We keep getting asked for a driverless pallet truck by mid-size warehouses that shuttle the same pallets between goods-in, storage and packing all day, with people walking about. Low lift only: pick a pallet off the floor, carry it, set it down. Plan on 300 a year and about €15,000 to build each one. It carries 1,500 kg with the load centre 600 mm from the pallet's near face. Pallets are open-bottomed, 1,000 x 1,200 mm, entered from a long side. The openings are 100 mm high, either side of a 200 mm middle block, with 800 mm between the outer blocks. I want the pallet at least 80 mm clear of the floor within 8 seconds.

It works indoors on flat concrete with joints up to 5 mm. Nobody wants anything laid in the floor to guide it, and stock stands up to 1.6 m high along the aisles. Keep it under 1,750 mm long with any hand controls stowed, 950 mm wide and 2,100 mm high, and let it turn within a 1.6 m radius. Some customers send it up in a 2-tonne goods lift with its load, so it must weigh under 450 kg empty. Laden speed should be at least 1.3 m/s.

One charge should last 5 hours of mixed driving and waiting, and it tops itself up at a 48 V dock. Staff must be able to take over and walk it by hand. They will also lean on it and tug at it, so allow 300 N wherever someone can grab hold. It has to pass assessment to ISO 3691-4.

The designer's answer:

**1,500 kg on a 450 kg truck**

The mass limit settles the layout first. A counterbalanced truck would have its front axle about 100 mm behind the pallet, so the load acts on a 700 mm lever. With 1,000 mm of fork inside 1,750 mm, no counterweight can sit more than 650 mm behind that axle. It would weigh at least 1,500 × 700 / 650 = 1,615 kg. So the load has to stand between wheels: a roller in each fork and a drive wheel under the body.

The pallet fixes the forks. Each is 180 wide, with 300 between them and 660 over both, which clears the middle block by 50 a side and the outer blocks by 70. Lowered, their tops are 85 high in a 100 opening. From the ribs that the pallet stands against to the tips is 1,019 mm.

With the forks up, the rollers stand 1,150 mm from the drive wheel and the load centre 935 mm from it. The rollers take 1,500 × 935 / 1,150 = 1,220 kg, or 610 kg each, and the forks' own weight brings that to about 650. A bought 75 × 93 polyurethane roller is rated 930 kg and fits under the fork's top plate.

**Lifting from inside a 72 mm deep fork**

I could raise the whole body with the forks, but then the navigation sensor would change height with every pallet. Instead the drive frame stays down and only the fork frame rises, on two upper links and a rocker, all 190 long. They swing 18 degrees either side of level, so the forks rise 120 mm and stay level. The heel wall is 26 mm from the body at both ends of the stroke and further off between them, so the gap never closes to the 25 mm that traps a finger.

The same rocker pushes a rod down each fork to swing the roller arm. A pulling rod would need the arm's short lever below its pivot. The pivot is 32 high and the lever 32 long, so that pin would reach the floor. Pushing it is. With the forks down, 6.1 kN on a roller at 145 mm against a 31 mm lever gives about 29 kN in the rod. That calls for a heavy-duty M16 rod end of 56 kN, lined with PTFE because no grease gun reaches it. A left- and right-hand adjuster in each rod levels the forks with all pins in.

For the lift itself I compare an electric ball screw with a hydraulic cylinder. The screw needs its own brake and overload protection; the cylinder gets both from a check valve and a relief valve in a bought pump unit. The cylinder rises as far as the forks, so it pushes their whole weight: (1,500 + 130) × 9.81 = 16 kN. A 50 mm bore gives 21.6 kN at the 11 MPa relief setting. At 20 mm/s the load takes 320 W from a 0.8 kW unit.

The ram and the upper links bend the heel wall with about 4 kN m where it meets the forks. A bare 660 × 9.5 plate would see 400 MPa, more than S355 yields at. Four ribs 45 deep bring it to about 100 MPa. The rods push inboard of the rocker's bushes, so a 45 × 25.4 bar across the fork roots keeps the forks from spreading.

**One wheel that drives and steers**

Two driven wheels could steer by speed difference, but that doubles the gearbox, motor, drive and brake. The cost aim points to one bought drive-wheel gearbox, with the motor upright above it to keep the body short. It has to steer a full 90 degrees each way. At 60 degrees the bumper's corner would sweep a 1.72 m radius; at 90 it sweeps 1.43 m.

At 2 % rolling resistance the laden truck needs 1,890 × 9.81 × 0.02 = 370 N, or 43 N m at the wheel. The 1.5 kW servo gives 105 N m through 24:1, and 3,000 rpm gives 1.5 m/s. The 12 N m spring-applied brake makes 12 × 24 / 0.115 = 2.5 kN at the tyre. Once applied, that stops the laden truck from full speed in about 0.85 m. The scanners' 3 m field starts 0.1 m behind the bumper's front, so that leaves 2.05 m, or 1.4 s at full speed, for scanner, controller and brake to respond. Their response times have yet to be added up.

Turning the wheel on the spot scrubs its tread: 0.6 × 4,700 N × 75 mm / 4 = 53 N m. A 400 W servo, a 40:1 planetary head and a 5:1 gear pair give 210 N m at 90 degrees a second. A crossed roller ring carries the unit.

Rigid castors could lift the drive wheel off the floor at a joint. So the drive unit is bolted solid and the two castors are sprung, with 20 mm of travel. The tyre then keeps about 2 kN empty and 4.7 kN laden.

**Seeing over the stock, and near the floor**

With nothing in the floor, the truck steers by a lidar map. Stock reaches 1.6 m and the limit is 2.1 m, so the lidar looks out at about 1.85 m from a head on two tube posts, which also hold the mast's cables. It sees forward and to both sides. Two safety scanners sit in the front corners and look out through a slit from 53 to 78 high. A pressure-sensitive edge wraps the bumper.

For hand driving there is a folding tiller. It steers by wire, since the servo is there already. A gas spring returns it upright, where a switch applies the brake.

**Made at 300 a year**

The cost aim rules out large moulds at this volume. Frames, forks and roller arms are mostly laser-cut S355 plate, welded, with pin holes reamed in line afterwards. The body is bent sheet. Only the front cover has double curves, and it is vacuum-formed ABS over a single raised tool. The lift's pins are turned and ground 42CrMo4, and the steering gear is hobbed. Motors, gearbox, castors, rollers, pump, sensors and all electronics but one small lamp board are bought.

The battery stands on one side of the frame and the electrical plate on the other. Leads to the steered motor hang in one free bow between two clips, and the lift hose in another. Everything on the cover joins one lead with one plug.

The frames are welded and coated first. The fork frame, already carrying its linkage and cylinder, is then pinned to the drive frame. Castors, electrical plate, shell, tiller and mast follow. The pump unit then goes down through a hatch behind the mast, and the drive unit in from the front; converter, skirt, battery and cover come last. With cover, skirt and converter off, the drive unit lifts 55 mm and comes out forward.

**Against the brief**

- Payload, 1,500 kg at 600 mm: to be tested. Rollers, rod ends, cylinder and heel wall have static margin by calculation; fatigue of the welds and rod ends has to be worked out before release.
- Pallet fit: met. These forks will not enter the 800 mm end of a Euro pallet; I accept that.
- Clear of the floor: met, 205 − 100 = 105 mm. Full stroke takes 6 s by calculation; to be timed.
- Floor joints of 5 mm: to be tested. The least clearance is 12 mm, at the roller arms' pivots.
- Guidance with nothing in the floor, over 1.6 m stock: sight line met; mapping to be tested on site.
- Length 1,550 mm with the tiller upright and straight, width 820, height 1,900: met.
- Turning radius: met, 1.43 m with forks down, less with them up.
- Mass: estimated at 390 kg, so 1,890 kg in the goods lift; to be weighed.
- Speed: 1.5 m/s by gearing; to be tested laden.
- Five hours: to be tested. 48 V × 30 Ah allows 288 W on average, so it depends on the waiting time. Continuous driving empties the battery well before that. We must ask the buyer for the real mix of driving and waiting, and work out the average from it.
- 48 V dock: to be tested with the dock. Two bars on the front take the charge and a third carries the dock's pilot current; all are dead away from it.
- Walking it by hand: met under power only, since it steers by wire. How staff move a truck with a flat battery or a failed servo is still to be settled.
- 300 N from people: to be tested. The posts see about 25 MPa and the tiller's foot about 115.
- ISO 3691-4: missed as it stands; the rest is to be assessed. The weak spot is travel forks first, where only a photocell in each fork tip looks ahead. The safety controller holds that to 0.3 m/s, from which the brake stops the laden truck in about 35 mm, after 30 mm for every 0.1 s of response. That can still crush someone whom the two beams miss, so before release, and before the truck drives itself among people, this direction needs tested, safety-rated person detection across the pallet's full 1,200 mm. The model doesn't have that, only the two photocells. Still to be worked out is where the sensors can stand and see the whole width. With the forks up, a scanner could look out under the pallet, which is 105 mm off the floor, but the rollers and their arms would hide part of the view. With the forks down, the forks themselves block it, and the rocker fills the low rear of the body where the scanner would go.
- €15,000: not costed. The single drive wheel, the cut and bent steel, the formed cover and the bought units serve it.

design.py (build123d, millimetres) builds the pieces and their assembly, and ends with product, the parts list, where each made piece names the folder of its shop programs. Its other words: bodies: what moves as one, the first standing still; joins: how the copies of a body hold; joints: a tree, each at 0 in the pose drawn; stops: copies that meet at the end of a range; loops: pins that close a linkage; couples: gears, screws, belts and cables; rolls: how it runs on the floor; springs: their two ends; cables: drawn only; order: each copy with the way it comes from, and how far; show: about six seconds of the product at work; along: threaded on before the wire is fixed; carries: the load of its use; yearly: how many are made in a year; spec: the ratings, loads, sizes and flows of such a product; drives: what moves each axis; tools: tool points with their payload; unit: two parts of one bought reducer or screw. Part 1 of 6:

FILE: design.py
"""Laser-guided low-lift pallet truck, 1,500 kg.

Sizes and places are in the truck's own frame: x runs from the fork tips to the drive end, and x = 0 is the body's rear face.
"""

import functools
import math

from build123d import *


def polar(radius, angle, centre=(0, 0)):
    return (centre[0] + radius * math.cos(math.radians(angle)), centre[1] + radius * math.sin(math.radians(angle)))


# Stock: sheet and plate in the shop's gauges
T2, T3, T5, T6, T10, T13, T16, T19, T25 = 1.9, 3.04, 4.76, 6.35, 9.53, 12.7, 15.88, 19.05, 25.4
CLEAR = {3: 3.4, 4: 4.5, 5: 5.5, 6: 6.6, 8: 9, 10: 11, 12: 13.5}  # clearance holes, ISO 273
SIDE_PLAY, LEAD_IN = 0.5, 0.5  # beside each link; at the mouth of each reamed hole
SHIM_T = 2  # DIN 988 rings; moved from one end of the rocker to the other, they take up 2 of welding error either way
SHIM_GAP = SHIM_T + SIDE_PLAY
PIN_PLAY, PIN_PRESS = 0.03, 0.04  # in H7 holes, pins are f7 where they run and s6 where they are pressed
BOTH = (-1, 1)

# Forks, for open-bottomed pallets 1000 x 1200 (ISO 6780), entered from a long side through openings 100 high
FORK_Y, FORK_W, FORK_TOP, FORK_LOW, FORK_BEND = 240, 180, 85, 13, 9
FORK_TIP_X, TIP_L, TIP_W, TIP_RISE = -1100, 120, 160, 4
TIP_NOTCHES, TIP_NOTCH_L = ((42, 66), (22, 33)), 45  # heights of the two notches in each side
TIP_SHELF_Z, TIP_SHELF_L = 35, 70
PHOTOCELL, PHOTOCELL_X, PHOTOCELL_HOLES = (32, 36, 18), -1072, 24
HEEL_X = -26  # the heel wall's face toward the body; the gap never closes to a finger's 25 (ISO 13854)
HEEL_LOW, HEEL_TOP, HEEL_TOP_Y = 30, 680, 215
STIFFENER_Y = 65  # from the fork's middle to a stiffener
SHANK_DEPTH, SHANK_TOPS, SHANK_KNEE_Z = 45, (570, 420), 200  # inner and outer ribs of the heel wall
SHANK_X = HEEL_X - T10
PALLET_X = SHANK_X - SHANK_DEPTH
HEEL_BAR_TOP = FORK_TOP + T25  # the cross bar that ties the forks' roots
PALLET_SWITCH = (-100, 124)  # y, z: it looks over the heel bar at the pallet's deck, lowered and lifted

# Lift linkage
STROKE, LINK_L = 120, 190
LINK_REACH = math.sqrt(LINK_L**2 - (STROKE / 2) ** 2)
LINK_EYE, LINK_BUSH, LINK_SHIM = 23, (20, 23, 15), (20.1, 28, SHIM_T)
LINK_FLANGE = (30, 1.5)  # of a link's bush: it faces the lug, and leaves 1 for welding error
KEEPER, KEEPER_PITCH, KEEPER_SLOT, LINK_PIN_OUT = (20, 60, 5), 36, (5.2, 4), 10  # axle holder DIN 15058; width and depth of its slot in the pin
ROCKER, UPPER = (34, 85), (34, 530)  # x, z of the two pivots on the fork frame
ROCKER_FIXED = (ROCKER[0] + LINK_REACH, ROCKER[1] + STROKE / 2)
UPPER_FIXED = (UPPER[0] + LINK_REACH, UPPER[1] + STROKE / 2)
LINK_LEAN = math.degrees(math.asin(STROKE / 2 / LINK_L))
ROCKER_D, ROCKER_SEATS, ROCKER_BOSS = 63.5, (60, 50.8), 40  # bar; seats of the arms and of the cranks
ROCKER_BUSH, ROCKER_SHIM = (25, 28, 25), (25.1, 35, SHIM_T)  # 31 kN on each bush is 50 MPa
ROCKER_HALF, ROCKER_LUG_TAIL = FORK_Y + STIFFENER_Y - T25 - SHIM_GAP, 60
ROCKER_PIN_IN, ROCKER_SEAT_L, ROCKER_LOCK, PULLER = 50, 53, (8, 50), (8, 14)  # the last is the thread that draws a pin out
CRANK_L, CRANK_LEAN, CRANK_EYE, CRANK_GAP = 47, 35, 18, 28.5
CRANK = polar(CRANK_L, CRANK_LEAN - 90, ROCKER)
PIVOT, PIVOT_D, PIVOT_L = (-805, 32), 20, FORK_W - 2  # roller arm's pin
HORN_L, HORN_LEAN, HORN_EYE, HORN_BUSH = 32, 15, 15, (16, 18, 20)  # the arm's short lever
HORN, HORN_PIN_PLAY = polar(HORN_L, 90 - HORN_LEAN, PIVOT), 0.8
ROLLER_D, ROLLER_W, ROLLER_CORE, ROLLER_BEARING = 75, 93, 58, (20, 47, 14)  # 6204; a roller bears 650 kg at the rated load, 850 at the relief valve
ROLLER_SPACER = (20.4, 25.4, ROLLER_W - 2 * ROLLER_BEARING[2])
ROLLER_SHIM = (20.1, 28, 0.5)  # they leave the roller 1 of end play
ROLLER = (PIVOT[0] - 145, ROLLER_D / 2)
CHEEK_Y, CHEEK_EYE, ARM_WEB = ROLLER_W / 2 + 1, 20, (-900, -850, 30)
LOCK_PIN, PIN_SLOT = (5, 40), (4, 2)  # a slot in the end of a locked pin lies as its cross holes do
PIVOT_SCREW, PIVOT_SEAT = (5, 12), (5.5, 3)  # a collar's set screw holds the pivot pin, outside its loaded length
PIVOT_COLLAR, PIVOT_LOCK_Y = (38, 61), (STIFFENER_Y + T10 + FORK_W / 2 - T5) / 2
ROD_SPAN = math.dist(CRANK, HORN)
ROD_LEAN = math.degrees(math.atan2(HORN[1] - CRANK[1], CRANK[0] - HORN[0]))
ROD_W, ROD_HEAD_W, ROD_HEAD_NOSE, ROD_HEAD_TAIL = 25.4, ROLLER_W, 13, 50.5  # square bar
ROD_NUT, ADJUSTER_L, ADJUSTER_HEX, ADJUSTER_GAP, ADJUSTER_THREAD_L = (16, 24, 8), 76, 10, 32, 26  # a flat's turn moves the roller 3, of 25 either way
ROD_START = ROD_HEAD_TAIL + ADJUSTER_GAP
ROD_END_D, ROD_END_W, ROD_END_EYE, ROD_END_L, ROD_END_OUT, ROD_END_SPACER = 16, 21, 42, 66, 48, (16.1, 19.05, 3.6)  # ISO 12240-4, M16

# Lift cylinder, 50/35 x 120: z from its foot pin
CYLINDER = (65, 260)  # the foot pin's line passes behind the bulkhead and the towers
FOOT_EYE, FOOT_LUG_X, FOOT_LUG_LOW = 22, (70, 115), 120
BORE, RAM_D, BARREL_D, FOOT_D = 50, 35, 63.5, 38
BASE_FLANGE_Z, BARREL_Z, BASE_STOP_Z = 25, (48, 244), 66  # the stop keeps the piston off the 18 of bore that the weld draws in
PISTON_Z, PISTON_H, PISTON_D, PISTON_SEAL_Z = BASE_STOP_Z + 0.5, 24, BORE - 0.6, 11
WEAR_RING, WEAR_RING_Z = (45, BORE - 0.15, 5.6), 2.5  # ISO 10766; the iron never touches the bore
COUNTERBORE, COUNTERBORE_Z, BORE_RAMP = 52, 210, 3.5  # the piston's seal passes the vent untouched, and enters the bore over a ramp
GLAND_Z, GLAND_NOSE, GLAND_SEAL_Z, GLAND_RING, GLAND_RING_Z = (211, 256), (46, 4), 230, (47, 2.5), 218
PISTON_RING, PISTON_RING_DEPTH, RELIEF_BAR = (19, 2.5), 2, 110
GLAND_THREAD, GLAND_PITCH, BARREL_THREAD_L, HOOK_HOLES = 56, 1.5, 16, (5, 4, 249)  # M56 x 1.5; diameter, depth, z
RAM_PIN_Z, VENT_Z, VENT_D, BASE_DUCT = 287, 213, 5, 12
VENT_TUBE, VENT_FITTING = 4, (4, 16.7)  # thread length, height
PORT_Z, PORT_ANGLE, PORT_D, PORT_PITCH, PORT_CORE, PORT_L = 36, -35, 13.16, 1.337, 11.8, 13  # pipe thread Rp 1/4
RAM_PIN = (CYLINDER[0], CYLINDER[1] + RAM_PIN_Z)
RIB_Y = FOOT_D / 2 + SIDE_PLAY
PIN_FLAT, PIN_STOP = PIVOT_D / 2 + 0.2, (8, 16)  # a flat on each pin's head lies against a welded stop

# Body
BODY_Y, BODY_TOP, BODY_FRONT, SEAM_X = 370, 718, 408, 175
KNEE_Z, KNEE_R, LEAN, SHOULDER_R = 430, 200, 25, 37
SHOULDER_Y = BODY_Y - (BODY_TOP - KNEE_Z) * math.tan(math.radians(LEAN))
BEVEL_X, BEVEL_Y, BEVEL_R = 282, 215, (17, 37)  # where the bevelled corner leaves the side and meets the front
SKIRT_TOP, LEDGE_Z, SLIT_Z, POD_R, APRON_Y = 195, 130, 78, 75, 135
SHELL_FOOT_L, SHELL_FOOT_W, SHELL_HOLE, SHELL_HOLE_D = 60, 32, (85, 90), 8
POD_SEAM, POD_SEAM_GAP = 30, 1  # degrees round the corner from the front
WINDOW_X, WINDOW_Z = (89, 128), (300, 482)
SOCKET_X, SOCKET_Z, SOCKET_D, SOCKET_TIE_Z = 108, (346, 401, 446), (16, 22, 16), 311  # charge, network, USB
EYE_X, EYE_Z, EYE_SCREW_X = 108, 672, (52, 160)
AERIAL = (38, -90)
REAR_PANEL_Y, REAR_PANEL_Z = 212, 265
HATCH_X, HATCH_Y, HATCH_LAP = 66, (-50, 168), (6, 16)  # opening behind the collar, over the pump unit and the ram's pin
SKIRT_BRACKET_X, SKIRT_BRACKET_Y, SKIRT_SCREWS = (222, 335), 282, ((236, 296), (280, 296))  # the skirt is screwed to the castor plates
COVER_WALL, COVER_GAP, COVER_LOW, COVER_DRAFT, COVER_EDGE = 3.5, 0.5, 180, 3, 15
COVER_X, COVER_INSET = SEAM_X + 1.5, T3 + COVER_GAP
COVER_FRONT, FRONT_LEAN = BODY_FRONT - COVER_INSET, 2
NOSE_X, NOSE_LOW, NOSE_TOP, NOSE_Y, NOSE_ROOT_Y, NOSE_FOOT_Y, NOSE_EDGE = 432, 520, 694, 68, 146, 88, 12
SCOOP_ALONG, SCOOP_Z, SCOOP_DEPTH = (14, 122), (212, 400, 535), 10  # the shallow panel in each bevel
SCOOP_R, SCOOP_SLOPE = 8, 24  # its flanks are eased so that the hot sheet follows them
CAMERA_Z, CAMERA = 572, (90, 24, 26)
CAMERA_WINDOW = (CAMERA[0] + 1, CAMERA[1] + 1, 4)
RING_Z, RING_D, RING_W = 398, 203, 14
BUTTON_X, BUTTON_Z, BUTTON_HOLE = 262, (668, 620, 574), 22.5  # stop, start, key switch
DECK_X, DECK_Y, DECK_R, NOTCH_X, NOTCH_Y, NOTCH_R = 356, 208, 15, 350, 204, 4
DECK_THROAT_R, DECK_SCREW = 63, (285, 140)
BRACKET_Y, BRACKET_W, BRACKET_SCREW_X, BRACKET_DROP, BRACKET_SPACER = 171, 22, 333, 50, (6.4, 12, 15)
COVER_TRIM_Z, SHOE_X, SHOE_Y, SHOE_GAP, SHOE_LIP, COVER_LIFT = 185, 210, 170, 6.5, 8, 12  # the cover's lower edge stands in four shoes
BAR_L, BAR_H, BAR_EDGE, BAR_Z, BAR_PITCH = 226, 24, 4, 104, 38  # charging bars
BAR_SCREW_Y, BAR_TERMINAL_Y, BAR_THREAD_L = 60, -90, 8
CONTACT_SLEEVE, CONTACT_SLEEVE_HOLE = (5.3, 12.7, 6), 13  # longer than the insulator is thick, so that the terminal clamps copper only
CABLE_LUG, TERMINAL_WASHER = (12, 2, 7.5, 24), (5.3, 11, 1.2)  # palm width and thickness, tube, reach; DIN 6796
INSULATOR, INSULATOR_T, INSULATOR_CORNER, INSULATOR_SCREWS = (266, 116), 5, 6, (250, 100)
BUMPER_X, BUMPER_Y, BUMPER_R, BUMPER_Z, BUMPER_DEPTH, BUMPER_START = 450, 410, 150, (18, 53), 32, 100
EDGE_LEAD = (200, 45)  # x, z
SCANNER, SCANNER_D, SCANNER_SCREWS = (347, 324), 70, 26
SCAN_Z, SCAN_WINDOW = (BUMPER_Z[1] + SLIT_Z) / 2, 20  # the whole window looks through the slit
SCANNER_GAP, LEVELLING_R, LEVELLING_SCREW = 2, 26, (4, 5)  # three set screws push against the two screws, and set height and tilt

# Drive frame
BASE_Z = 22
BASE_TOP = BASE_Z + T16
FRAME_TOP = BODY_TOP - T3
TOWER_Y, TOWER_X, TOWER_TOP = 185, (85, 348), FRAME_TOP - T13
TOWER_OUT = TOWER_Y + T16
LINK_Y = TOWER_Y - SHIM_GAP - T19 / 2
BULKHEAD_X, SLOT_Y, SLOT_LOW = 85, 50, 215
WEB_X, GUSSET_X, TRAY_Z, TRAY_X, TRAY_Y = 150, 135, 256, (10, 318), 338
CABLE_SLOT_AT, CABLE_SLOT = (205, 664), (110, 40)
BRIDGE_X, BRIDGE_CORNER, BRIDGE_SCREW_X, BRIDGE_TIE_Y = (176, 345), (318, 155), (200, 305), -52
CASTOR, CASTOR_H, CASTOR_D, CASTOR_TRAIL, CASTOR_HOLES, CASTOR_WELL = (240, 283), 165, 75, 28, (80, 70), 73
CASTOR_PIVOT, CASTOR_STOP, CASTOR_STOP_D, CASTOR_SWING = (48, -103), (30, 215), 8, 14.6  # the sprung arm gives 20 at the wheel, for hollows and tyre wear
CASTOR_SPRING, CASTOR_SEATS = (6, 38, 72), (-83, -19)  # wire, outside, free length: 80 N/mm, which puts 0.4 to 0.8 kN on a castor
LIFT_SWITCH_X, LIFT_SWITCH_Z = 120, (536, 644)  # an upper link's edges reach them 3 before the ends of the stroke

# Drive unit: x and y from the steering axis. It is bolted to the frame, so the tyre bears what the sprung castors don't: 2 kN empty, 4.7 kN laden
STEER_X, WHEEL_D, WHEEL_W, WHEEL_WELL = 255, 230, 75, 134
WHEEL_DROP = (236, 104)  # the well is squared out on one side, where the wheel comes off its hub and drops out
AXLE_Z = WHEEL_D / 2
WHEEL_DISC_Y, WHEEL_BOLTS, WHEEL_PILOT = (-24, -10), (45, 5), 55
LAY_Y, SPUR_Z, SPUR_RATIO, RATIO = 66, (243, 261), 3.5, 24
GEARBOX_TOP, MODULE, RING_TEETH, PINION_TEETH, GEAR_W, BACKLASH = 282, 2.5, 100, 20, 20, 0.1
SLEW, SLEW_CIRCLES, SLEW_TRACK, SLEW_HOLES = (115, 240, 28), (139, 217), 178, 12
SLEW_Z = GEARBOX_TOP + GEAR_W + 2
SLEW_TOP, SLEW_RECESS, RECESS_PLAY, SEAT_PLAY = SLEW_Z + SLEW[2], 3, 0.14, 0.04  # the recess and the gearhead's seat set the gears' centres within 0.15
PLATE_Z = SLEW_TOP - SLEW_RECESS
PLATE_TOP = PLATE_Z + T19
DRIVE_LEDGE, DRIVE_LEDGE_X, PLATE_SCREW_PITCH, PLATE_PIN = (150, 38), 20, 120, (10, 36)
STEER_MOTOR_ANGLE = 222
STEER_MOTOR = polar(MODULE * (RING_TEETH + PINION_TEETH) / 2, STEER_MOTOR_ANGLE)
GEARHEAD_D, GEARHEAD_H, GEARHEAD_HOLES, GEARHEAD_SHAFT, GEARHEAD_KEY = 70, 95, 60, 20, (6, 2.8)
GEARHEAD_NOSE, GEARHEAD_COLLAR, GEARHEAD_THREAD = (50, 43), 25, (8, 19)
PINION_HUB, PINION_WASHER = (36, 10), (8.4, 24, 2)
MOTOR_D, MOTOR_TOP, MOTOR_FLANGE, MOTOR_SHAFT = 116, 520, (160, 18), 19
BRAKE_D, BRAKE_H, BRAKE_CIRCLE, ENCODER_D, ENCODER_H = 103, 50, 90, 58, 25
FLAG_R, FLAG_Y, STEER_RANGE = 108, 22, 90
CLIP_D, CLIP_W, CLIP_T, CLIP_LINER, CLIP_SCREW_X, CLIP_END = 18, 12, 0.8, 1.5, 17, 23  # P-clip, DIN 3016
CLIP_H = CLIP_D / 2 + CLIP_LINER + CLIP_T
LOOP_R, LOOP_Z, LOOP_Y = 76, 418, -64  # the steered leads hang between a clip low on the motor and one under the bridge
LOOP_KNEE, LOOP_LEAN, LOOP_CREST_Y = 26, 45, 15  # between the clips they bow out to the far side
STEER_STOP, STEER_SWITCH = (108, 107), (117, 78)  # radius, angle; the flag covers an end switch from 66 to 90 degrees, and a third one straight ahead

# Pump unit, battery and electrics
PUMP_Y, PUMP_Z, PUMP_W, PUMP_SCREWS = 106, (285, 420, 480, 610), 82, (56, 432)
PUMP_PORT_AT, PUMP_WINDOW, FILLER_Z, FILLER_WINDOW = (124, 464), (52, 28), 385, (32, 44)  # the elbow and the tank's filler are screwed in through the bulkhead
FILLER_THREAD, FILLER_THREAD_L, FILLER_OUT, FILLER_PORT = (22, 1.5), 10, 32, (12, 22)
BATTERY, BATTERY_AT, BATTERY_SCREW_Y = (276, 120, 226), (18, 205), (226, 280)
PANEL_X, PANEL_Z, PANEL_SCREWS = (72, 342), (264, 560), ((204, 425), (318, 550), (196, 550), (140, 276))
PANEL_APRON, PANEL_TAB = (166, 186), (104, 180, 614)  # its rear and lower edge; its two sides and its top
UNITS = {  # width, height, depth; middle
    "Traction drive": ((100, 170, 45), (277, 360)), "Steering drive": ((64, 130, 35), (184, 342)), "Fuse box": ((74, 104, 30), (174, 484)),
    "Contactor": ((50, 76, 52), (102, 312), (102, 404), (102, 496)), "Safety relay": ((116, 90, 42), (274, 495)),
    "Drive fuse box": ((56, 80, 30), (196, 228)), "Cover socket": ((56, 80, 20), (255, 228)), "Minus bar": ((56, 80, 24), (314, 228)),
    "Precharge relay": ((34, 72, 24), (124, 576)), "Pilot relay": ((34, 72, 24), (160, 576)),
    "Computer": ((104, 180, 48), (104, 590)), "Sounder": ((56, 76, 26), (155, 582)), "Converter": ((80, 150, 36), (285, 560)),
}
FRAME_UNITS = ("Computer", "Sounder", "Converter")
PANEL_UNITS = [(name, k) for name in UNITS if name not in FRAME_UNITS for k in range(1, len(UNITS[name]))]
UNIT_FLANGE, UNIT_EAR, PLUG_D, PLUG_H = 4, 12, 13, 5
PLUGS = {  # sockets on the units' faces, row by row from the top; each takes one cable
    name: [(u, v) for v in rows for u in columns] for name, (columns, rows) in {
        "Traction drive": ((-36, -12, 12, 36), (52, -52)), "Steering drive": ((-20, 0, 20), (38, -38)), "Fuse box": ((-22, 0, 22), (22, -22)), "Contactor": ((-13, 13), (13, -13)),
        "Safety relay": (range(-48, 49, 16), (24, 8, -8, -24)), "Computer": ((-40, -20, 0, 20, 40), (66, 44, -44, -66)), "Converter": ((-27, -9, 9, 27), (45, -45)), "Sounder": ((0,), (0,)),
        "Drive fuse box": ((-18, 0, 18), (14, -14)), "Minus bar": ((-18, 0, 18), (18, 0, -18)), "Cover socket": ((-20, 20), (19, 0, -19)),
        "Precharge relay": ((0,), (15, 0, -15)), "Pilot relay": ((0,), (15, 0, -15)), "Output board": ((-32, -16, 0, 16, 32), (27, -27)),
    }.items()
}
COVER_THREAD, COVER_THREAD_L, COVER_PLUG = (23, 1), 10, (26, 46)  # circular connector M23 x 1
JUNCTION, JUNCTION_AT = (56, 70, 22), (-156, 560)  # on the inside of the cover's front
BOARD, BOARD_CORNER, BOARD_AT, BOARD_HOLES, BOARD_LIFT = (100, 80, 1.6), 3, (290, 560), (90, 70), 10

# Mast
POST, POST_WALL, POST_X, POST_Y, POST_TOP = (50.8, 38.1), 3, 121, 95, 1812
POST_FRONT, POST_IN, POST_OUT = POST_X + POST[0] / 2, POST_Y - POST[1] / 2, POST_Y + POST[1] / 2
POST_PORT, POST_LEADS, MAST_PORT = 22, (10, 14), (38, 28)  # cable holes to the head, the lamp, the screen and the body
MAST_BOLTS = [(x, s * 48) for x in (108, 158) for s in BOTH]
COLLAR_X, COLLAR_Y, COLLAR_TOP, COLLAR_BEVEL, COLLAR_SCREW_Y = (76, 180), 124, 850, 25, 60
SCREEN, SCREEN_Z, SCREEN_GLASS, SCREEN_BACK, VESA = (262, 172, 12), 1411, (222, 137), (150, 130), 75
BOX_Z, BOX_DEPTH, BOX_SCREW_Z = (1272, 1505), 35, (1345, 1480)
LIGHT_Z, LIGHT_W, LIGHT_H = (1420, 1742), 36, 22
HEAD_X, HEAD_Z, HEAD_SLOT_X, HEAD_SLOT_Z, HEAD_LIP_Z = (67, 242), (1716, 1900), 110, (1833, 1873), 1793
HEAD_BOLT_Z, HEAD_PORT_Z, HEAD_TIES = (1772, 1798), 1742, [(112, s * 60) for s in BOTH]
POST_SLEEVE, POST_SLEEVE_HOLE = (6.5, 9.525, 36), 9.7  # keeps a bolt from crushing the post
LIDAR_X, LIDAR_D, LIDAR_Z, LIDAR_LEGS = 170, 68, (1785, 1868), (48, 3)
SPOT_X, SPOT_Z, SPOT_D, SPOT_L, SPOT_DROP, SPOT_FRONT_X = 190, 1750, 46, 56, 42, 195
SPOT_BOLT = (13, 5)  # flats and height of a clamp bolt's head
SPOT_SCREWS = [(s * 14, 37) for s in BOTH]

# Tiller: x and y from its swivel axis
TILLER_X, TILLER_TURN, TILLER_RANGE, TILLER_FOLD = 275, -15, 70, 90  # at full lock the grips stay 35 from the mast
SWIVEL_Z, SWIVEL_D, SWIVEL_NOSE, SWIVEL_BUSH, SWIVEL_CIRCLE = (672, 721.5), 75, 46, (30, 34, 20), 61
SPINDLE_HEAD, SPINDLE_BORE, SPINDLE_SCREWS = (56, 10), 16, (38, 18)
SWIVEL_WASHER, SWIVEL_SHIM = (30.5, 46, 1.5), (30.1, 42, 1)  # a disc spring draws the spindle's head onto a friction washer: 2.5 N m
SWIVEL_SPRING, SWIVEL_SPRING_GAP = (30.5, 46.5, 0.6, 1.1), 0.8  # bore, outside, thickness, height before the circlip is on
SPINDLE_SEAT_Z = SWIVEL_Z[1] + SWIVEL_WASHER[2]
SWIVEL_STOP_R, SWIVEL_STOP, SWIVEL_TRACK = 56, (24, 26), (51.5, 61.5)  # a tab under the foot, and its track in the bridge
TILLER_FOOT_X, TILLER_FOOT_Y, TILLER_FOOT_Z, TILLER_FOOT_TOP, TILLER_FOOT_BEND = (-32, 150), 26.5, SPINDLE_SEAT_Z + SPINDLE_HEAD[1], 760, 7
FOOT_TIE_Z = 748
HINGE, HINGE_D, STRUT_D, STRUT_CRANK, STRUT_LEAN, STRUT_TOP = (130, 795), 12, 8, 28, -45, (130, 972)
HINGE_SEAT, STRUT_SEAT = T3 + SIDE_PLAY, T3 + T5 + 1  # the pressed lengths of their pins
STRUT_FOOT = polar(STRUT_CRANK, STRUT_LEAN, HINGE)
HINGE_TIE, ARM_TIE_Z = polar(STRUT_CRANK / 2, STRUT_LEAN, HINGE), 940  # the two ends of the leads' bow
STRUT_EYE_W, STRUT_SPACER, STRUT_SPACER_L = 10, (8.3, 12.7), (16.4, 21.6)
TILLER_SWITCH_R, TILLER_SWITCH_ANGLE, TILLER_SWITCH_D, TILLER_WINDOW = 32, 195, 8, 12  # it drives from 11 to 79 degrees, with the grips down to 900 high
TILLER_SWITCH = polar(TILLER_SWITCH_R, TILLER_SWITCH_ANGLE, HINGE)
ARM_Y, ARM_BACK, ARM_FRONT, ARM_Z, ARM_TAIL = 30, 96, (173, 150), (821, 1016), 38
HANDLE_X, HANDLE_SCREW_Z, HANDLE_TONGUE = 117, (1001, 857), (18, 8)
HANDLE_ROWS = [(0, 1052, 1184, 54), (42, 1060, 1184, 52), (95, 1078, 1180, 46), (140, 1097, 1178, 40), (175, 1120, 1184, 34), (196, 1150, 1190, 28)]  # y, bottom, top, thickness
GRIP_PATH, GRIP_D = [(58, 1261), (120, 1252), (166, 1236), (182, 1212), (183, 1186)], 28
HUB_X, HUB_Y, HUB_Z = (62, 146), 38, (1176, 1288)
HANDLE_WELLS, HANDLE_WELL_D = [(131, -185, 1170), (131, 185, 1170), (137, 0, 1036)], 9  # floors of the wells for the shell's screws

SIDE, END = Plane.XZ, Plane.YZ
UP = (Align.CENTER, Align.CENTER, Align.MIN)


def path(points, closed=False):
    """Edges through corners (u, v) or (u, v, radius)."""
    spots, runs = [Vector(p[0], p[1]) for p in points], []
    for k, spot in enumerate(spots):
        if len(points[k]) < 3 or not points[k][2]:
            runs.append([spot])
            continue
        back, on = (spots[k - 1] - spot).normalized(), (spots[(k + 1) % len(spots)] - spot).normalized()
        half, radius = math.radians(back.get_angle(on)) / 2, points[k][2]
        reach = radius / math.tan(half)
        runs.append([spot + back * reach, spot + (back + on).normalized() * (radius / math.sin(half) - radius), spot + on * reach])
    pairs = zip(runs, runs[1:] + runs[:1] * closed)
    return [Edge.make_three_point_arc(*run) for run in runs if len(run) == 3] + [Edge.make_line(a[-1], b[0]) for a, b in pairs if (a[-1] - b[0]).length > 1e-6]


def filled(edges):
    face = Face(Wire(edges))
    return face if face.normal_at().Z > 0 else -face


def outline(points):
    return filled(path(points, closed=True))


def mirrored(half):
    """A half outline with u >= 0, completed about u = 0."""
    return half + [(-p[0], *p[1:]) for p in half[::-1] if p[0]]


def beside(points, left):
    """The corners of a path that runs that far to the left of another."""
    spots = [Vector(p[0], p[1]) for p in points]
    ways = [(b - a).normalized() for a, b in zip(spots, spots[1:])]
    out = []
    for p, spot, a, b in zip(points, spots, ways[:1] + ways, ways + ways[-1:]):
        moved = spot + Vector(-a.Y - b.Y, a.X + b.X) * (left / (1 + a.dot(b)))
        out.append((moved.X, moved.Y, p[2] - math.copysign(1, a.cross(b).Z) * left) if len(p) > 2 else (moved.X, moved.Y))
    return out


def strip(points, thickness):
    """Section of a bent sheet. The points are the corners of one face, with that face's radii; the metal lies to their left."""
    return outline(points + beside(points, thickness)[::-1])


def lever(*eyes):
    """Outline round circles (u, v, radius), given anticlockwise."""
    turns = [math.degrees(math.atan2(b[1] - a[1], b[0] - a[0]) - math.acos((a[2] - b[2]) / math.dist(a[:2], b[:2]))) for a, b in zip(eyes, eyes[1:] + eyes[:1])]
    edges = []
    for k, eye in enumerate(eyes):
        after, start, sweep = eyes[(k + 1) % len(eyes)], turns[k - 1], (turns[k] - turns[k - 1]) % 360
        edges.append(Edge.make_three_point_arc(*(polar(eye[2], start + sweep * f, eye) for f in (0, 0.5, 1))))
        edges.append(Edge.make_line(polar(eye[2], turns[k], eye), polar(after[2], turns[k], after)))
    return filled(edges)


def grid(du, dv, centre=(0, 0)):
    return [(centre[0] + a * du / 2, centre[1] + b * dv / 2) for a in BOTH for b in BOTH]


def circle_of(radius, count, start=0, centre=(0, 0)):
    return [polar(radius, start + 360 * k / count, centre) for k in range(count)]


def holes(spots, diameter):
    """Round holes in the open sketch."""
    with Locations(*spots):
        Circle(diameter / 2, mode=Mode.SUBTRACT)


def facing(point, way, x_dir=None):
    """The place whose z axis points that way."""
    return Plane(origin=point, x_dir=x_dir, z_dir=way).location


def drill(points, way, diameter, depth, cone=False):
    """Holes in the open part, from the points along a way; a blind one ends in the drill's cone."""
    with Locations(*(facing(p, way) for p in points)):
        Cylinder(diameter / 2, depth, align=UP, mode=Mode.SUBTRACT)
        if cone:
            with Locations((0, 0, depth)):
                Cone(diameter / 2, 0, 0.3 * diameter, align=UP, mode=Mode.SUBTRACT)


def tapped(points, way, size, depth):
    """Blind threads: the major diameter as deep as the thread, and the tap drill three pitches further."""
    drill(points, way, size, depth)
    drill(points, way, TAP_DRILL[size], depth + 3 * PITCH[size], cone=True)


def lead_in(part, *diameters):
    """Chamfers the mouths of the reamed holes of these sizes."""
    chamfer([e for e in part.edges().filter_by(GeomType.CIRCLE) if e.is_closed and any(abs(2 * e.radius - d) < 0.01 for d in diameters)], LEAD_IN)


def block(x, y, z, mode=Mode.ADD):
    """A box in the open part, between two values on each axis."""
    with Locations((sum(x) / 2, sum(y) / 2, sum(z) / 2)):
        Box(abs(x[1] - x[0]), abs(y[1] - y[0]), abs(z[1] - z[0]), mode=mode)


def barrel(diameter, z, centre=(0, 0), mode=Mode.ADD):
    """An upright cylinder in the open part."""
    with Locations((*centre, z[0])):
        Cylinder(diameter / 2, z[1] - z[0], align=UP, mode=mode)


def turned(profile, mode=Mode.ADD, axis=Axis.Z):
    """Revolves corners (radius, height) in the open part, about z or y."""
    revolve((SIDE if axis == Axis.Z else Plane.XY) * outline(profile), axis=axis, mode=mode)


def shaft(diameter, start, end, lead=1):
    """Profile of a plain pin with a lead-in at both ends."""
    r = diameter / 2
    return [(0, start), (r - lead, start), (r, start + lead), (r, end - lead), (r - lead, end), (0, end)]


def make_ring(bore, outside, length):
    with BuildPart() as ring:
        turned([(bore / 2, 0), (outside / 2, 0), (outside / 2, length), (bore / 2, length)])
    return ring.part


def three(a, b, c):
    """The plane through three points, facing the side from which they run anticlockwise."""
    return Plane(origin=a, z_dir=(Vector(b) - Vector(a)).cross(Vector(c) - Vector(a)))


def bounded(planes, inset=0.0):
    """The solid that lies behind all the planes."""
    solid = Solid.make_box(2000, 2000, 2000, Plane((-1000, -1000, -1000)))
    for plane in planes:
        solid = solid.split(plane.offset(-inset), keep=Keep.BOTTOM)
    return solid


def on_slope(x, z, side, inset=0.0, draft=0.0):
    """A place on the leaning side of the body, facing outward."""
    lean, tilt = math.radians(LEAN), math.tan(math.radians(draft))
    y = BODY_Y - (z - KNEE_Z) * math.tan(lean) - (inset + tilt * (x - COVER_X)) / math.cos(lean)
    way = Vector(tilt, side * math.cos(lean), math.sin(lean)).normalized()
    return Plane(origin=(x, side * y, z), x_dir=Vector(1, 0, 0) - way * way.X, z_dir=way)


# Standard fasteners
PITCH = {3: 0.5, 4: 0.7, 5: 0.8, 6: 1, 8: 1.25, 10: 1.5, 12: 1.75, 16: 2}
TAP_DRILL = {3: 2.5, 4: 3.3, 5: 4.2, 6: 5, 8: 6.8, 10: 8.5, 12: 10.2, 16: 14}
CAP_HEAD = {3: (5.5, 2.5), 4: (7, 3), 5: (8.5, 4), 6: (10, 5), 8: (13, 6), 10: (16, 8), 12: (18, 10)}  # ISO 4762: head, key
BUTTON_HEAD = {4: (7.6, 2.2, 2.5), 5: (9.5, 2.75, 3), 6: (10.5, 3.3, 4), 8: (14, 4.4, 5)}  # ISO 7380: head, height, key
CLINCH_NUT = {4: (5.4, 7.9, 2), 6: (8.7, 11, 4)}  # hole, body, height
RIVET_NUT, RIVET_NUT_HEAD = {5: (7, 11.9, 5.5), 6: (9, 13.9, 6.5)}, 0.6  # hole, length, thread
CIRCLIP = {8: (7.6, 0.8, 0.9, 3.2, 1.5), 12: (11.5, 1, 1.1, 3.3, 1.8), 16: (15.2, 1, 1.1, 3.7, 2.2), 20: (19, 1.2, 1.3, 4, 2.6), 30: (28.6, 1.5, 1.6, 5, 3.5)}  # DIN 471: groove, ring, slot, lug, back


def key_socket(top, key, depth):
    extrude(Plane.XY.offset(top) * outline(circle_of(key / math.sqrt(3), 6)), -depth, mode=Mode.SUBTRACT)


@functools.cache
def make_cap_screw(size, length):
    head, key = CAP_HEAD[size]
    with BuildPart() as screw:
        turned([(0, -length), (0.42 * size, -length), (size / 2, 0.08 * size - length), (size / 2, 0), (head / 2, 0), (head / 2, 0.9 * size), (head / 2 - 0.1 * size, size), (0, size)])
        key_socket(size, key, 0.55 * size)
    return screw.part


@functools.cache
def make_button_screw(size, length):
    head, height, key = BUTTON_HEAD[size]
    with BuildPart() as screw:
        turned([(0, -length), (0.42 * size, -length), (size / 2, 0.08 * size - length), (size / 2, 0), (head / 2, 0), (head / 2, 0.15 * height), (0.4 * head, 0.8 * height, 0.3 * head), (0.23 * head, height), (0, height)])
        key_socket(height, key, 0.6 * height)
    return screw.part


def make_set_screw(size, length):
    with BuildPart() as screw:
        turned(shaft(size, -length, 0, 0.1 * size))
        key_socket(0, size / 2, size / 2)
    return screw.part


def make_nut(size, flats, height):
    with BuildPart() as nut:
        with BuildSketch():
            RegularPolygon(flats / 2, 6, major_radius=False)
            Circle(size / 2, mode=Mode.SUBTRACT)
        extrude(amount=height)
    return nut.part


def make_lock_nut(size, flats, height, collar):
    with BuildPart() as nut:
        add(make_nut(size, flats, height))
        turned([(size / 2, height), (flats / 2 - 0.25, height), (flats / 2 - 0.8, height + collar), (size / 2, height + collar)])
    return nut.part


def make_clinch_nut(size):
    shank, body, high = CLINCH_NUT[size]
    with BuildPart() as nut:
        turned([(size / 2, -0.9), (shank / 2, -0.9), (shank / 2, 0), (body / 2, 0), (body / 2, high), (size / 2, high)])
    return nut.part


def make_clinch_stud(size, length):
    with BuildPart() as stud:
        turned([(0, 0), (size / 2, 0), (size / 2, length - 0.6), (size / 2 - 0.6, length), (0, length)])
    return stud.part


def make_rivet_nut(size):
    """As sold, before its neck is folded behind the wall"""
    hole, length, threaded = RIVET_NUT[size]
    body, neck = hole / 2 - 0.05, 0.4 * hole
    with BuildPart() as nut:
        turned([(size / 2, -length), (body - 0.4, -length), (body, 0.4 - length), (body, 0), (body + 0.5, 0), (body + 0.5, RIVET_NUT_HEAD), (neck, RIVET_NUT_HEAD), (neck, threaded - length), (size / 2, threaded - length)])
    return nut.part


@functools.cache
def make_circlip(size):
    groove, thickness, _, lug, back = CIRCLIP[size]
    with BuildPart() as ring:
        with BuildSketch():
            with Locations((0, 0.2 * back)):
                Circle(groove / 2 + 0.8 * back)
            Rectangle(2.9 * lug, groove, align=(Align.CENTER, Align.MAX))
            Circle(groove / 2 + lug, mode=Mode.INTERSECT)
            Circle(groove / 2, mode=Mode.SUBTRACT)
            Rectangle(0.9 * lug, groove + lug, align=(Align.CENTER, Align.MAX), mode=Mode.SUBTRACT)
        extrude(amount=thickness)
    return ring.part


def make_spring_pin(size, length):
    with BuildPart() as pin:
        turned([(0.3 * size, -length / 2), (0.42 * size, -length / 2), (size / 2, 1 - length / 2), (size / 2, length / 2 - 1), (0.42 * size, length / 2), (0.3 * size, length / 2)])
        block((-0.3, 0.3), (0, -size), (-length, length), Mode.SUBTRACT)
    return pin.part


def grooved_end(size, grip):
    """Profile of a pin's lower end: a circlip's groove begins at the end of the grip."""
    r, (groove, _, slot, _, _) = (size - PIN_PLAY) / 2, CIRCLIP[size]
    end = -grip - slot - 3
    return [(0, end), (r - 0.8, end), (r, end + 0.8), (r, -grip - slot), (groove / 2, -grip - slot), (groove / 2, -grip), (r, -grip)]


def make_headed_pin(size, grip, seat=0):
    """The head lies above z = 0. A seat under it is pressed into the lug; without one the pin slides in."""
    r, tight, head, high = (size - PIN_PLAY) / 2, (size + PIN_PRESS) / 2, 0.5 * size + 2.5, 4 if size > 12 else 2.5
    neck = [(r, -seat), (tight, 0.5 - seat), (tight, 0)] if seat else [(r, 0)]
    with BuildPart() as pin:
        turned([*grooved_end(size, grip), *neck, (head, 0), (head, high - 0.5), (head - 0.5, high), (0, high)])
    return pin.part


def make_clip_band():
    """P-clip: it lies on z = 0, and its bundle runs along y."""
    r, bend, upper = CLIP_H - CLIP_T / 2, 1.5 + CLIP_T / 2, 1.5 * CLIP_T + 0.2
    fall = math.degrees(math.asin((CLIP_H - upper - bend) / (r + bend)))
    knee = polar(r + bend, -fall, (0, CLIP_H))
    with BuildPart() as band:
        with BuildLine(SIDE) as line:
            Line((CLIP_END, CLIP_T / 2), (0, CLIP_T / 2))
            CenterArc((0, CLIP_H), r, -90, -270 - fall)
            CenterArc(knee, bend, 180 - fall, 90 + fall)
            Line((knee[0], upper), (CLIP_END, upper))
        with BuildSketch(END.offset(CLIP_END)):
            Rectangle(CLIP_W, CLIP_T, align=(Align.CENTER, Align.MIN))
        sweep(path=line.line)
        drill([(CLIP_SCREW_X, 0, 0)], (0, 0, 1), 5.3, 5)
        fillet(band.edges().filter_by(Axis.Z).group_by(Axis.X)[-1], 0.4 * CLIP_W)
    return band.part


def make_clip_liner():
    """Its lips round the band's edges are left out"""
    with BuildPart() as liner:
        with BuildSketch(END) as section:
            with Locations((0, CLIP_T + CLIP_LINER / 2)):
                Rectangle(CLIP_W + 2.4, CLIP_LINER)
        extrude(amount=7)
        revolve(section.sketch, axis=Axis((0, 0, CLIP_H), (0, 1, 0)), revolution_arc=297)
    return liner.part


# Forks


def make_fork():
    y, bend = FORK_W / 2, FORK_BEND + T5
    with BuildPart() as fork:
        with BuildSketch(END.offset(HEEL_X)):
            add(strip([(y, FORK_LOW), (y, FORK_TOP, bend), (-y, FORK_TOP, bend), (-y, FORK_LOW)], T5))
        extrude(amount=FORK_TIP_X + TIP_L - HEEL_X)
        drill([(PIVOT[0], -y, PIVOT[1])], (0, 1, 0), PIVOT_D + 0.5, FORK_W)
    return fork.part


TIP_TAPER = math.degrees(math.atan2((FORK_W - TIP_W) / 2, TIP_L))


def make_fork_tip():
    """x = 0 is its joint with the fork."""
    bend = FORK_BEND + T5
    root, length = FORK_W / 2 - bend, TIP_L / math.cos(math.radians(TIP_TAPER))
    along = Plane(origin=(0, -root, 0), x_dir=(*polar(1, 180 - TIP_TAPER), 0), z_dir=(*polar(1, 90 - TIP_TAPER), 0))
    across = Plane(origin=along.origin, x_dir=-along.z_dir, z_dir=along.x_dir)
    with BuildPart() as tip:
        extrude(across * strip([(bend, FORK_LOW), (bend, FORK_TOP, bend), (0, FORK_TOP)], T5), length, dir=along.x_dir)
        with BuildSketch(along):
            for low, high in TIP_NOTCHES:
                with Locations((length, (low + high) / 2)):
                    SlotOverall(2 * TIP_NOTCH_L, high - low)
            Polygon((0, FORK_LOW), (length, FORK_LOW), (length, FORK_LOW + TIP_RISE), align=None)
        extrude(amount=-2 * bend, mode=Mode.SUBTRACT)
        mirror(about=SIDE)
        with BuildSketch(Plane.XY.offset(FORK_TOP - T5)):
            narrow = root - (FORK_W - TIP_W) / 2
            Polygon((0, -root), (0, root), (-TIP_L, narrow), (-TIP_L, -narrow), align=None)
        extrude(amount=T5)
    return tip.part


def make_tip_shelf():
    """Carries the photocell; x = 0 is the fork's tip."""
    narrow = TIP_W / 2 - T5 - 0.1
    wide = narrow + TIP_SHELF_L * math.tan(math.radians(TIP_TAPER))
    with BuildPart() as shelf:
        with BuildSketch():
            add(outline([(0, narrow, 3), (0, -narrow, 3), (TIP_SHELF_L, -wide), (TIP_SHELF_L, wide)]))
            holes([(PHOTOCELL_X - FORK_TIP_X, s * PHOTOCELL_HOLES / 2) for s in BOTH], CLEAR[4])
        extrude(amount=T5)
    return shelf.part


# Black shell


def body_profile(inset=0.0, low=BASE_TOP):
    """The body's outside seen from the drive end, up one side and down the other."""
    return beside(mirrored([(BODY_Y, low), (BODY_Y, KNEE_Z, KNEE_R), (SHOULDER_Y, BODY_TOP, SHOULDER_R + T3)]), inset)


def body_plan(inset=0.0, rear=SEAM_X):
    """The drive end's outside seen from above."""
    half = [(rear, -BODY_Y), (BEVEL_X, -BODY_Y, BEVEL_R[0] + T3), (BODY_FRONT, -BEVEL_Y, BEVEL_R[1] + T3)]
    return beside(half + [(p[0], -p[1], *p[2:]) for p in half[::-1]], inset)


SHELL_FOOT_SCREW = (SHELL_FOOT_L / 2, BODY_Y + SHELL_FOOT_W - 12)
HATCH_SCREWS = grid(HATCH_X - 26, HATCH_Y[1] - HATCH_Y[0] + HATCH_LAP[1], (HATCH_X / 2, sum(HATCH_Y) / 2))
WINDOW_TOP = on_slope(0, WINDOW_Z[1], -1)


def make_shell():
    side = [(BODY_Y + SHELL_FOOT_W, BASE_TOP), (BODY_Y - T3, BASE_TOP, 2 * T3)]
    inner = side + body_profile(T3)[1:-1] + [(-p[0], *p[1:]) for p in side[::-1]]
    with BuildPart() as shell:
        with BuildSketch(END):
            add(strip(inner[::-1], T3))
        extrude(amount=SEAM_X)
        block((SHELL_FOOT_L, SEAM_X), (-2 * BODY_Y, 2 * BODY_Y), (0, SLIT_Z), Mode.SUBTRACT)  # the scanners look out here
        with BuildSketch(END.offset(WINDOW_X[0])):  # window for the sockets
            top = [WINDOW_TOP.from_local_coords((0, 0, d)) for d in (-20, 20)]
            add(outline([(-BODY_Y - 20, WINDOW_Z[0]), (-BODY_Y + 20, WINDOW_Z[0]), *((p.Y, p.Z) for p in top)]))
        extrude(amount=WINDOW_X[1] - WINDOW_X[0], mode=Mode.SUBTRACT)
        for s in BOTH:
            for x, size in ((EYE_X, 10), (EYE_SCREW_X[0], 6), (EYE_SCREW_X[1], 6)):
                place = on_slope(x, EYE_Z, s)
                drill([place.origin], -place.z_dir, CLEAR[size], 2 * T3)
            drill([(SHELL_HOLE[0], s * BODY_Y, SHELL_HOLE[1])], (0, -s, 0), SHELL_HOLE_D, T3)
        with BuildSketch(Plane.XY.offset(BODY_TOP)):
            with Locations(*MAST_BOLTS):
                Circle(CLEAR[10] / 2 + 0.5)
            with Locations(*((POST_X, s * POST_Y) for s in BOTH)):
                SlotOverall(*MAST_PORT)
            with Locations(AERIAL):
                Circle(6.25)
            with Locations((0, sum(HATCH_Y) / 2)):
                RectangleRounded(2 * HATCH_X, HATCH_Y[1] - HATCH_Y[0], 4)
            with Locations(*HATCH_SCREWS):
                Circle(CLINCH_NUT[4][0] / 2)
        extrude(amount=-T3, mode=Mode.SUBTRACT)
        drill([(SHELL_FOOT_SCREW[0], s * SHELL_FOOT_SCREW[1], BASE_TOP) for s in BOTH], (0, 0, 1), CLEAR[6], T3)
    return shell.part


def make_hatch():
    (near, far), (front, side) = HATCH_Y, HATCH_LAP
    with BuildPart() as hatch:
        with BuildSketch():
            with Locations((0, near - side)):
                RectangleRounded(HATCH_X + front, far - near + 2 * side, 4, align=Align.MIN)
            holes(HATCH_SCREWS, CLEAR[4])
        extrude(amount=T2)
    return hatch.part


def make_skirt():
    """It butts on the shell, and comes off with pods, scanners and charging bars: 20 up, then forward."""
    with BuildPart() as skirt:
        with BuildSketch(Plane.XY.offset(LEDGE_Z)):
            add(strip(body_plan(), T3))
        extrude(amount=SKIRT_TOP - LEDGE_Z)
        block((BODY_FRONT - T3, BODY_FRONT), (-APRON_Y, APRON_Y), (BASE_TOP + 1, LEDGE_Z))
        with BuildSketch(END.offset(BODY_FRONT)):
            with Locations((0, BAR_Z)):
                with GridLocations(0, BAR_PITCH, 1, 3):
                    SlotOverall(BAR_L + 6, BAR_H + 6)
                with GridLocations(*INSULATOR_SCREWS, 2, 2):
                    Circle(2.5)  # clinch studs
        extrude(amount=-T3, mode=Mode.SUBTRACT)
    return skirt.part


def make_skirt_bracket():
    """Lies on a castor plate"""
    rear, front = SKIRT_BRACKET_X
    with BuildPart() as bracket:
        with BuildSketch():
            add(outline(body_plan(T3)))
            with Locations((rear, SKIRT_BRACKET_Y)):
                Rectangle(front - rear, BODY_Y, align=Align.MIN, mode=Mode.INTERSECT)
            holes(SKIRT_SCREWS, CLEAR[8] + 1)
        extrude(amount=T5 / 2, both=True)
    return bracket.part


def make_pod_wall(side):
    """The wall round a scanner, on one side of its seam. The other corner takes the same pieces upside down."""
    centre = (BODY_FRONT - T3 - POD_R, T3 + POD_R - BODY_Y)
    end = polar(1, -POD_SEAM + side * math.degrees(POD_SEAM_GAP / 2 / POD_R))
    with BuildPart() as pod:
        with BuildSketch():
            add(strip([(SEAM_X, -BODY_Y), (BODY_FRONT, -BODY_Y, POD_R + T3), (BODY_FRONT, -APRON_Y)], T3))
        extrude(amount=(LEDGE_Z - SLIT_Z) / 2, both=True)
        split(bisect_by=Plane((*centre, 0), z_dir=(-side * end[1], side * end[0], 0)), keep=Keep.TOP)
    return pod.part


def make_corner_pod():
    return make_pod_wall(-1)


def make_pod_front():
    return make_pod_wall(1)


BEVEL_ANGLE = math.degrees(math.atan2(BODY_Y - BEVEL_Y, BODY_FRONT - BEVEL_X))
SCANNER_HOLES = [polar(s * SCANNER_SCREWS / 2, BEVEL_ANGLE, (SCANNER[0], -SCANNER[1])) for s in BOTH]
LEVELLING_HOLES = circle_of(LEVELLING_R, 3, BEVEL_ANGLE - 90, (SCANNER[0], -SCANNER[1]))


def make_pod_lid():
    x, y, lap = BODY_FRONT - T3, BODY_Y - T3, 5
    with BuildPart() as lid:
        with BuildSketch():
            add(outline([(BEVEL_X - lap, -y), (x, -y, POD_R), (x, lap - BEVEL_Y), (x - lap / 2, lap - BEVEL_Y), (BEVEL_X - lap, lap / 2 - y)]))
            holes(SCANNER_HOLES, CLEAR[5])
            holes(LEVELLING_HOLES, LEVELLING_SCREW[0])  # M4
        extrude(amount=T3 / 2, both=True)
    return lid.part


def make_rear_panel():
    with BuildPart() as panel:
        with BuildSketch(END):
            add(outline(body_profile(T3, REAR_PANEL_Z)))
            with Locations((REAR_PANEL_Y, 0)):
                Rectangle(BODY_Y, BODY_TOP, align=Align.MIN, mode=Mode.INTERSECT)
        extrude(amount=T2 / 2, both=True)
    return panel.part


def socket_place(z):
    """The socket panel lies across the knee of the shell, and bears on it above and below the window."""
    top = on_slope(SOCKET_X, WINDOW_Z[1] + 10, -1, T3).origin
    low = Vector(SOCKET_X, T3 - BODY_Y, WINDOW_Z[0] - 12)
    return Plane(origin=low + (top - low) * ((z - low.Z) / (top.Z - low.Z)), x_dir=(1, 0, 0), z_dir=Vector(1, 0, 0).cross(top - low))

def make_socket_panel():
    low = socket_place(WINDOW_Z[0] - 12)
    with BuildPart() as panel:
        with BuildSketch():
            Rectangle(100, (socket_place(WINDOW_Z[1] + 10).origin - low.origin).length, align=(Align.CENTER, Align.MIN))
            for z, diameter in [*zip(SOCKET_Z, (d + 0.3 for d in SOCKET_D)), (SOCKET_TIE_Z, CLINCH_NUT[4][0])]:
                holes([(0, (socket_place(z).origin - low.origin).length)], diameter)
        extrude(amount=-T2)
    return panel.part


# Silver cover: vacuum-formed along x


def on_front(y, z, inset=0.0):
    """A place on the cover's front, facing outward."""
    lean = math.radians(FRONT_LEAN)
    return Plane(origin=(COVER_FRONT - (z - COVER_LOW) * math.tan(lean) - inset / math.cos(lean), y, z), x_dir=(0, 1, 0), z_dir=(math.cos(lean), 0, math.sin(lean)))


NOSE_FACE = three(on_front(0, NOSE_LOW).origin, (NOSE_X, NOSE_Y, NOSE_TOP), (NOSE_X, -NOSE_Y, NOSE_TOP))
NOSE_LEAN = math.degrees(math.asin(-NOSE_FACE.z_dir.Z))
CAMERA_PLACE = Plane(origin=(NOSE_FACE.origin.X + (CAMERA_Z - NOSE_LOW) * math.tan(math.radians(NOSE_LEAN)), 0, CAMERA_Z), x_dir=(0, 1, 0), z_dir=NOSE_FACE.z_dir)
BUTTON_PLACES = [on_slope(BUTTON_X, z, s, COVER_INSET, COVER_DRAFT) for z, s in (*((z, -1) for z in BUTTON_Z), (BUTTON_Z[0], 1))]
RING_LEAD, RING_LEAD_D = on_front(0, RING_Z + (RING_D - RING_W) / 2), 7


def cover_nose(wall):
    slope = math.tan(math.radians(COVER_DRAFT))
    flanks = [three(*[on_front(s * NOSE_FOOT_Y, NOSE_LOW).origin, on_front(s * NOSE_ROOT_Y, NOSE_TOP).origin, (NOSE_X, s * NOSE_Y, NOSE_TOP)][::s]) for s in BOTH]
    back = NOTCH_X + 5
    limits = [Plane((0, s * NOTCH_Y, 0), z_dir=(0, s, 0)) for s in BOTH] + [Plane((back, 0, 0), z_dir=(-1, 0, 0)), Plane((0, 0, NOSE_LOW - 40), z_dir=(0, 0, -1))]
    nose = bounded([NOSE_FACE, Plane((NOSE_X, 0, NOSE_TOP), z_dir=(slope, 0, 1)), *flanks, *limits], wall)
    return nose.fillet(NOSE_EDGE - wall, [e for e in nose.edges() if max(v.X for v in e.vertices()) > NOSE_X - NOSE_EDGE])


def cover_scoop(wall):
    """The shallow panel in the bevel at -y: flush at the rear, deepest toward the front."""
    corner = body_plan(COVER_INSET)[1]
    bevel = Plane(origin=(*corner[:2], 0), x_dir=(*polar(1, BEVEL_ANGLE), 0), z_dir=(*polar(1, BEVEL_ANGLE - 90), 0))
    (rear, front), (low, knee, top), deep, down = SCOOP_ALONG, SCOOP_Z, SCOOP_DEPTH, -1 / math.tan(math.radians(SCOOP_SLOPE))
    faces = [three((rear, low, 0), (rear, top, 0), (front, low, -deep)), Plane((front + deep, 0, 0), z_dir=(1, 0, down)), Plane((0, low, 0), z_dir=(0, -1, down)),
             Plane((front + deep, top, 0), z_dir=Vector(knee - top, front + deep - rear, 0).normalized() + Vector(0, 0, down)), Plane((0, 0, 10), z_dir=(0, 0, 1)), Plane((rear - 10, 0, 0), z_dir=(-1, 0, 0))]
    scoop = bounded(faces, -wall)
    return bevel * scoop.fillet(SCOOP_R + wall, [e for e in scoop.edges() if e.center().Z < 9 and e.center().X > rear - 9])


@functools.cache
def cover_body(wall=0.0, rear=COVER_X, low=COVER_LOW):
    """The cover as a solid; with a wall, the room inside it."""
    inset, slope = COVER_INSET + wall, math.tan(math.radians(COVER_DRAFT))
    with BuildPart() as body:
        for x in (rear, NOSE_X):
            with BuildSketch(END.offset(x)):
                add(outline(body_profile(inset + slope * (x - COVER_X), low - 10)))
        loft(ruled=True)
        bevels = [Plane((BODY_FRONT, s * BEVEL_Y, 0), z_dir=(*polar(1, s * (90 - BEVEL_ANGLE)), 0)).offset(-COVER_INSET) for s in BOTH]
        plan = bounded([on_front(0, COVER_LOW), *bevels], wall).split(Plane.XY.offset(low), keep=Keep.TOP)
        add(plan.fillet(BEVEL_R[1] - wall, [e for e in plan.edges() if e.center().X > NOTCH_X and e.length > BODY_TOP]), mode=Mode.INTERSECT)
        rim = [e for e in body.edges() if min(v.X for v in e.vertices()) > rear + 1 and e.center().Z > low + 1 and not (e.length > KNEE_Z and abs((e % 0.5).Z) > 0.99)]
        fillet(rim, COVER_EDGE - wall)
        add(cover_nose(wall))
        scoop = cover_scoop(wall)
        add([scoop, scoop.mirror(SIDE)], mode=Mode.SUBTRACT)
    return body.part


def make_cover():
    with BuildPart() as cover:
        add(cover_body())
        add(cover_body(COVER_WALL, COVER_X - 5, COVER_LOW - 5), mode=Mode.SUBTRACT)
        split(bisect_by=Plane.XY.offset(COVER_TRIM_Z), keep=Keep.TOP)
        with BuildSketch(Plane.XY.offset(BODY_TOP)):  # the tiller's bridge stands in this notch
            RectangleRounded(2 * NOTCH_X, 2 * NOTCH_Y, NOTCH_R)
        extrude(amount=-20, mode=Mode.SUBTRACT)
        with BuildSketch(CAMERA_PLACE):
            RectangleRounded(*CAMERA_WINDOW)
        extrude(amount=2 * COVER_WALL, both=True, mode=Mode.SUBTRACT)
        for place in BUTTON_PLACES:
            drill([place.offset(1).origin], -place.z_dir, BUTTON_HOLE, 2 * COVER_WALL)
        drill([RING_LEAD.offset(1).origin], -RING_LEAD.z_dir, RING_LEAD_D, 2 * COVER_WALL)
    return cover.part


BRACKET_TOP = FRAME_TOP - BRACKET_SPACER[2]


def make_cover_bracket():
    """Bonded inside the cover"""
    low, top = (on_front(0, z, COVER_WALL).origin for z in (BRACKET_TOP - BRACKET_DROP, BRACKET_TOP))
    with BuildPart() as bracket:
        with BuildSketch(SIDE):
            add(strip([(low.X, low.Z), (top.X, top.Z, COVER_EDGE), (BRACKET_SCREW_X - 11, BRACKET_TOP)], T3))
        extrude(amount=BRACKET_W / 2, both=True)
        drill([(BRACKET_SCREW_X, 0, BRACKET_TOP)], (0, 0, -1), CLINCH_NUT[6][0], T3)
    return bracket.part


def make_cover_shoe():
    """x runs inward from the skirt"""
    floor, lip = COVER_TRIM_Z - COVER_GAP, COVER_TRIM_Z + SHOE_LIP
    with BuildPart() as shoe:
        with BuildSketch(SIDE):
            add(outline([(0, floor - 14), (SHOE_GAP + 8, floor - 14, 5), (SHOE_GAP + 8, lip), (SHOE_GAP + 3, lip), (SHOE_GAP, lip - 4), (SHOE_GAP, floor), (0, floor)]))
        extrude(amount=T5 / 2, both=True)
    return shoe.part


BRIDGE_SCREWS = [(x, s * (TOWER_Y + T16 / 2)) for x in BRIDGE_SCREW_X for s in BOTH]
DECK_SCREWS = [(DECK_SCREW[0], s * DECK_SCREW[1]) for s in BOTH]
BRACKET_SCREWS = [(BRACKET_SCREW_X, s * BRACKET_Y) for s in BOTH]
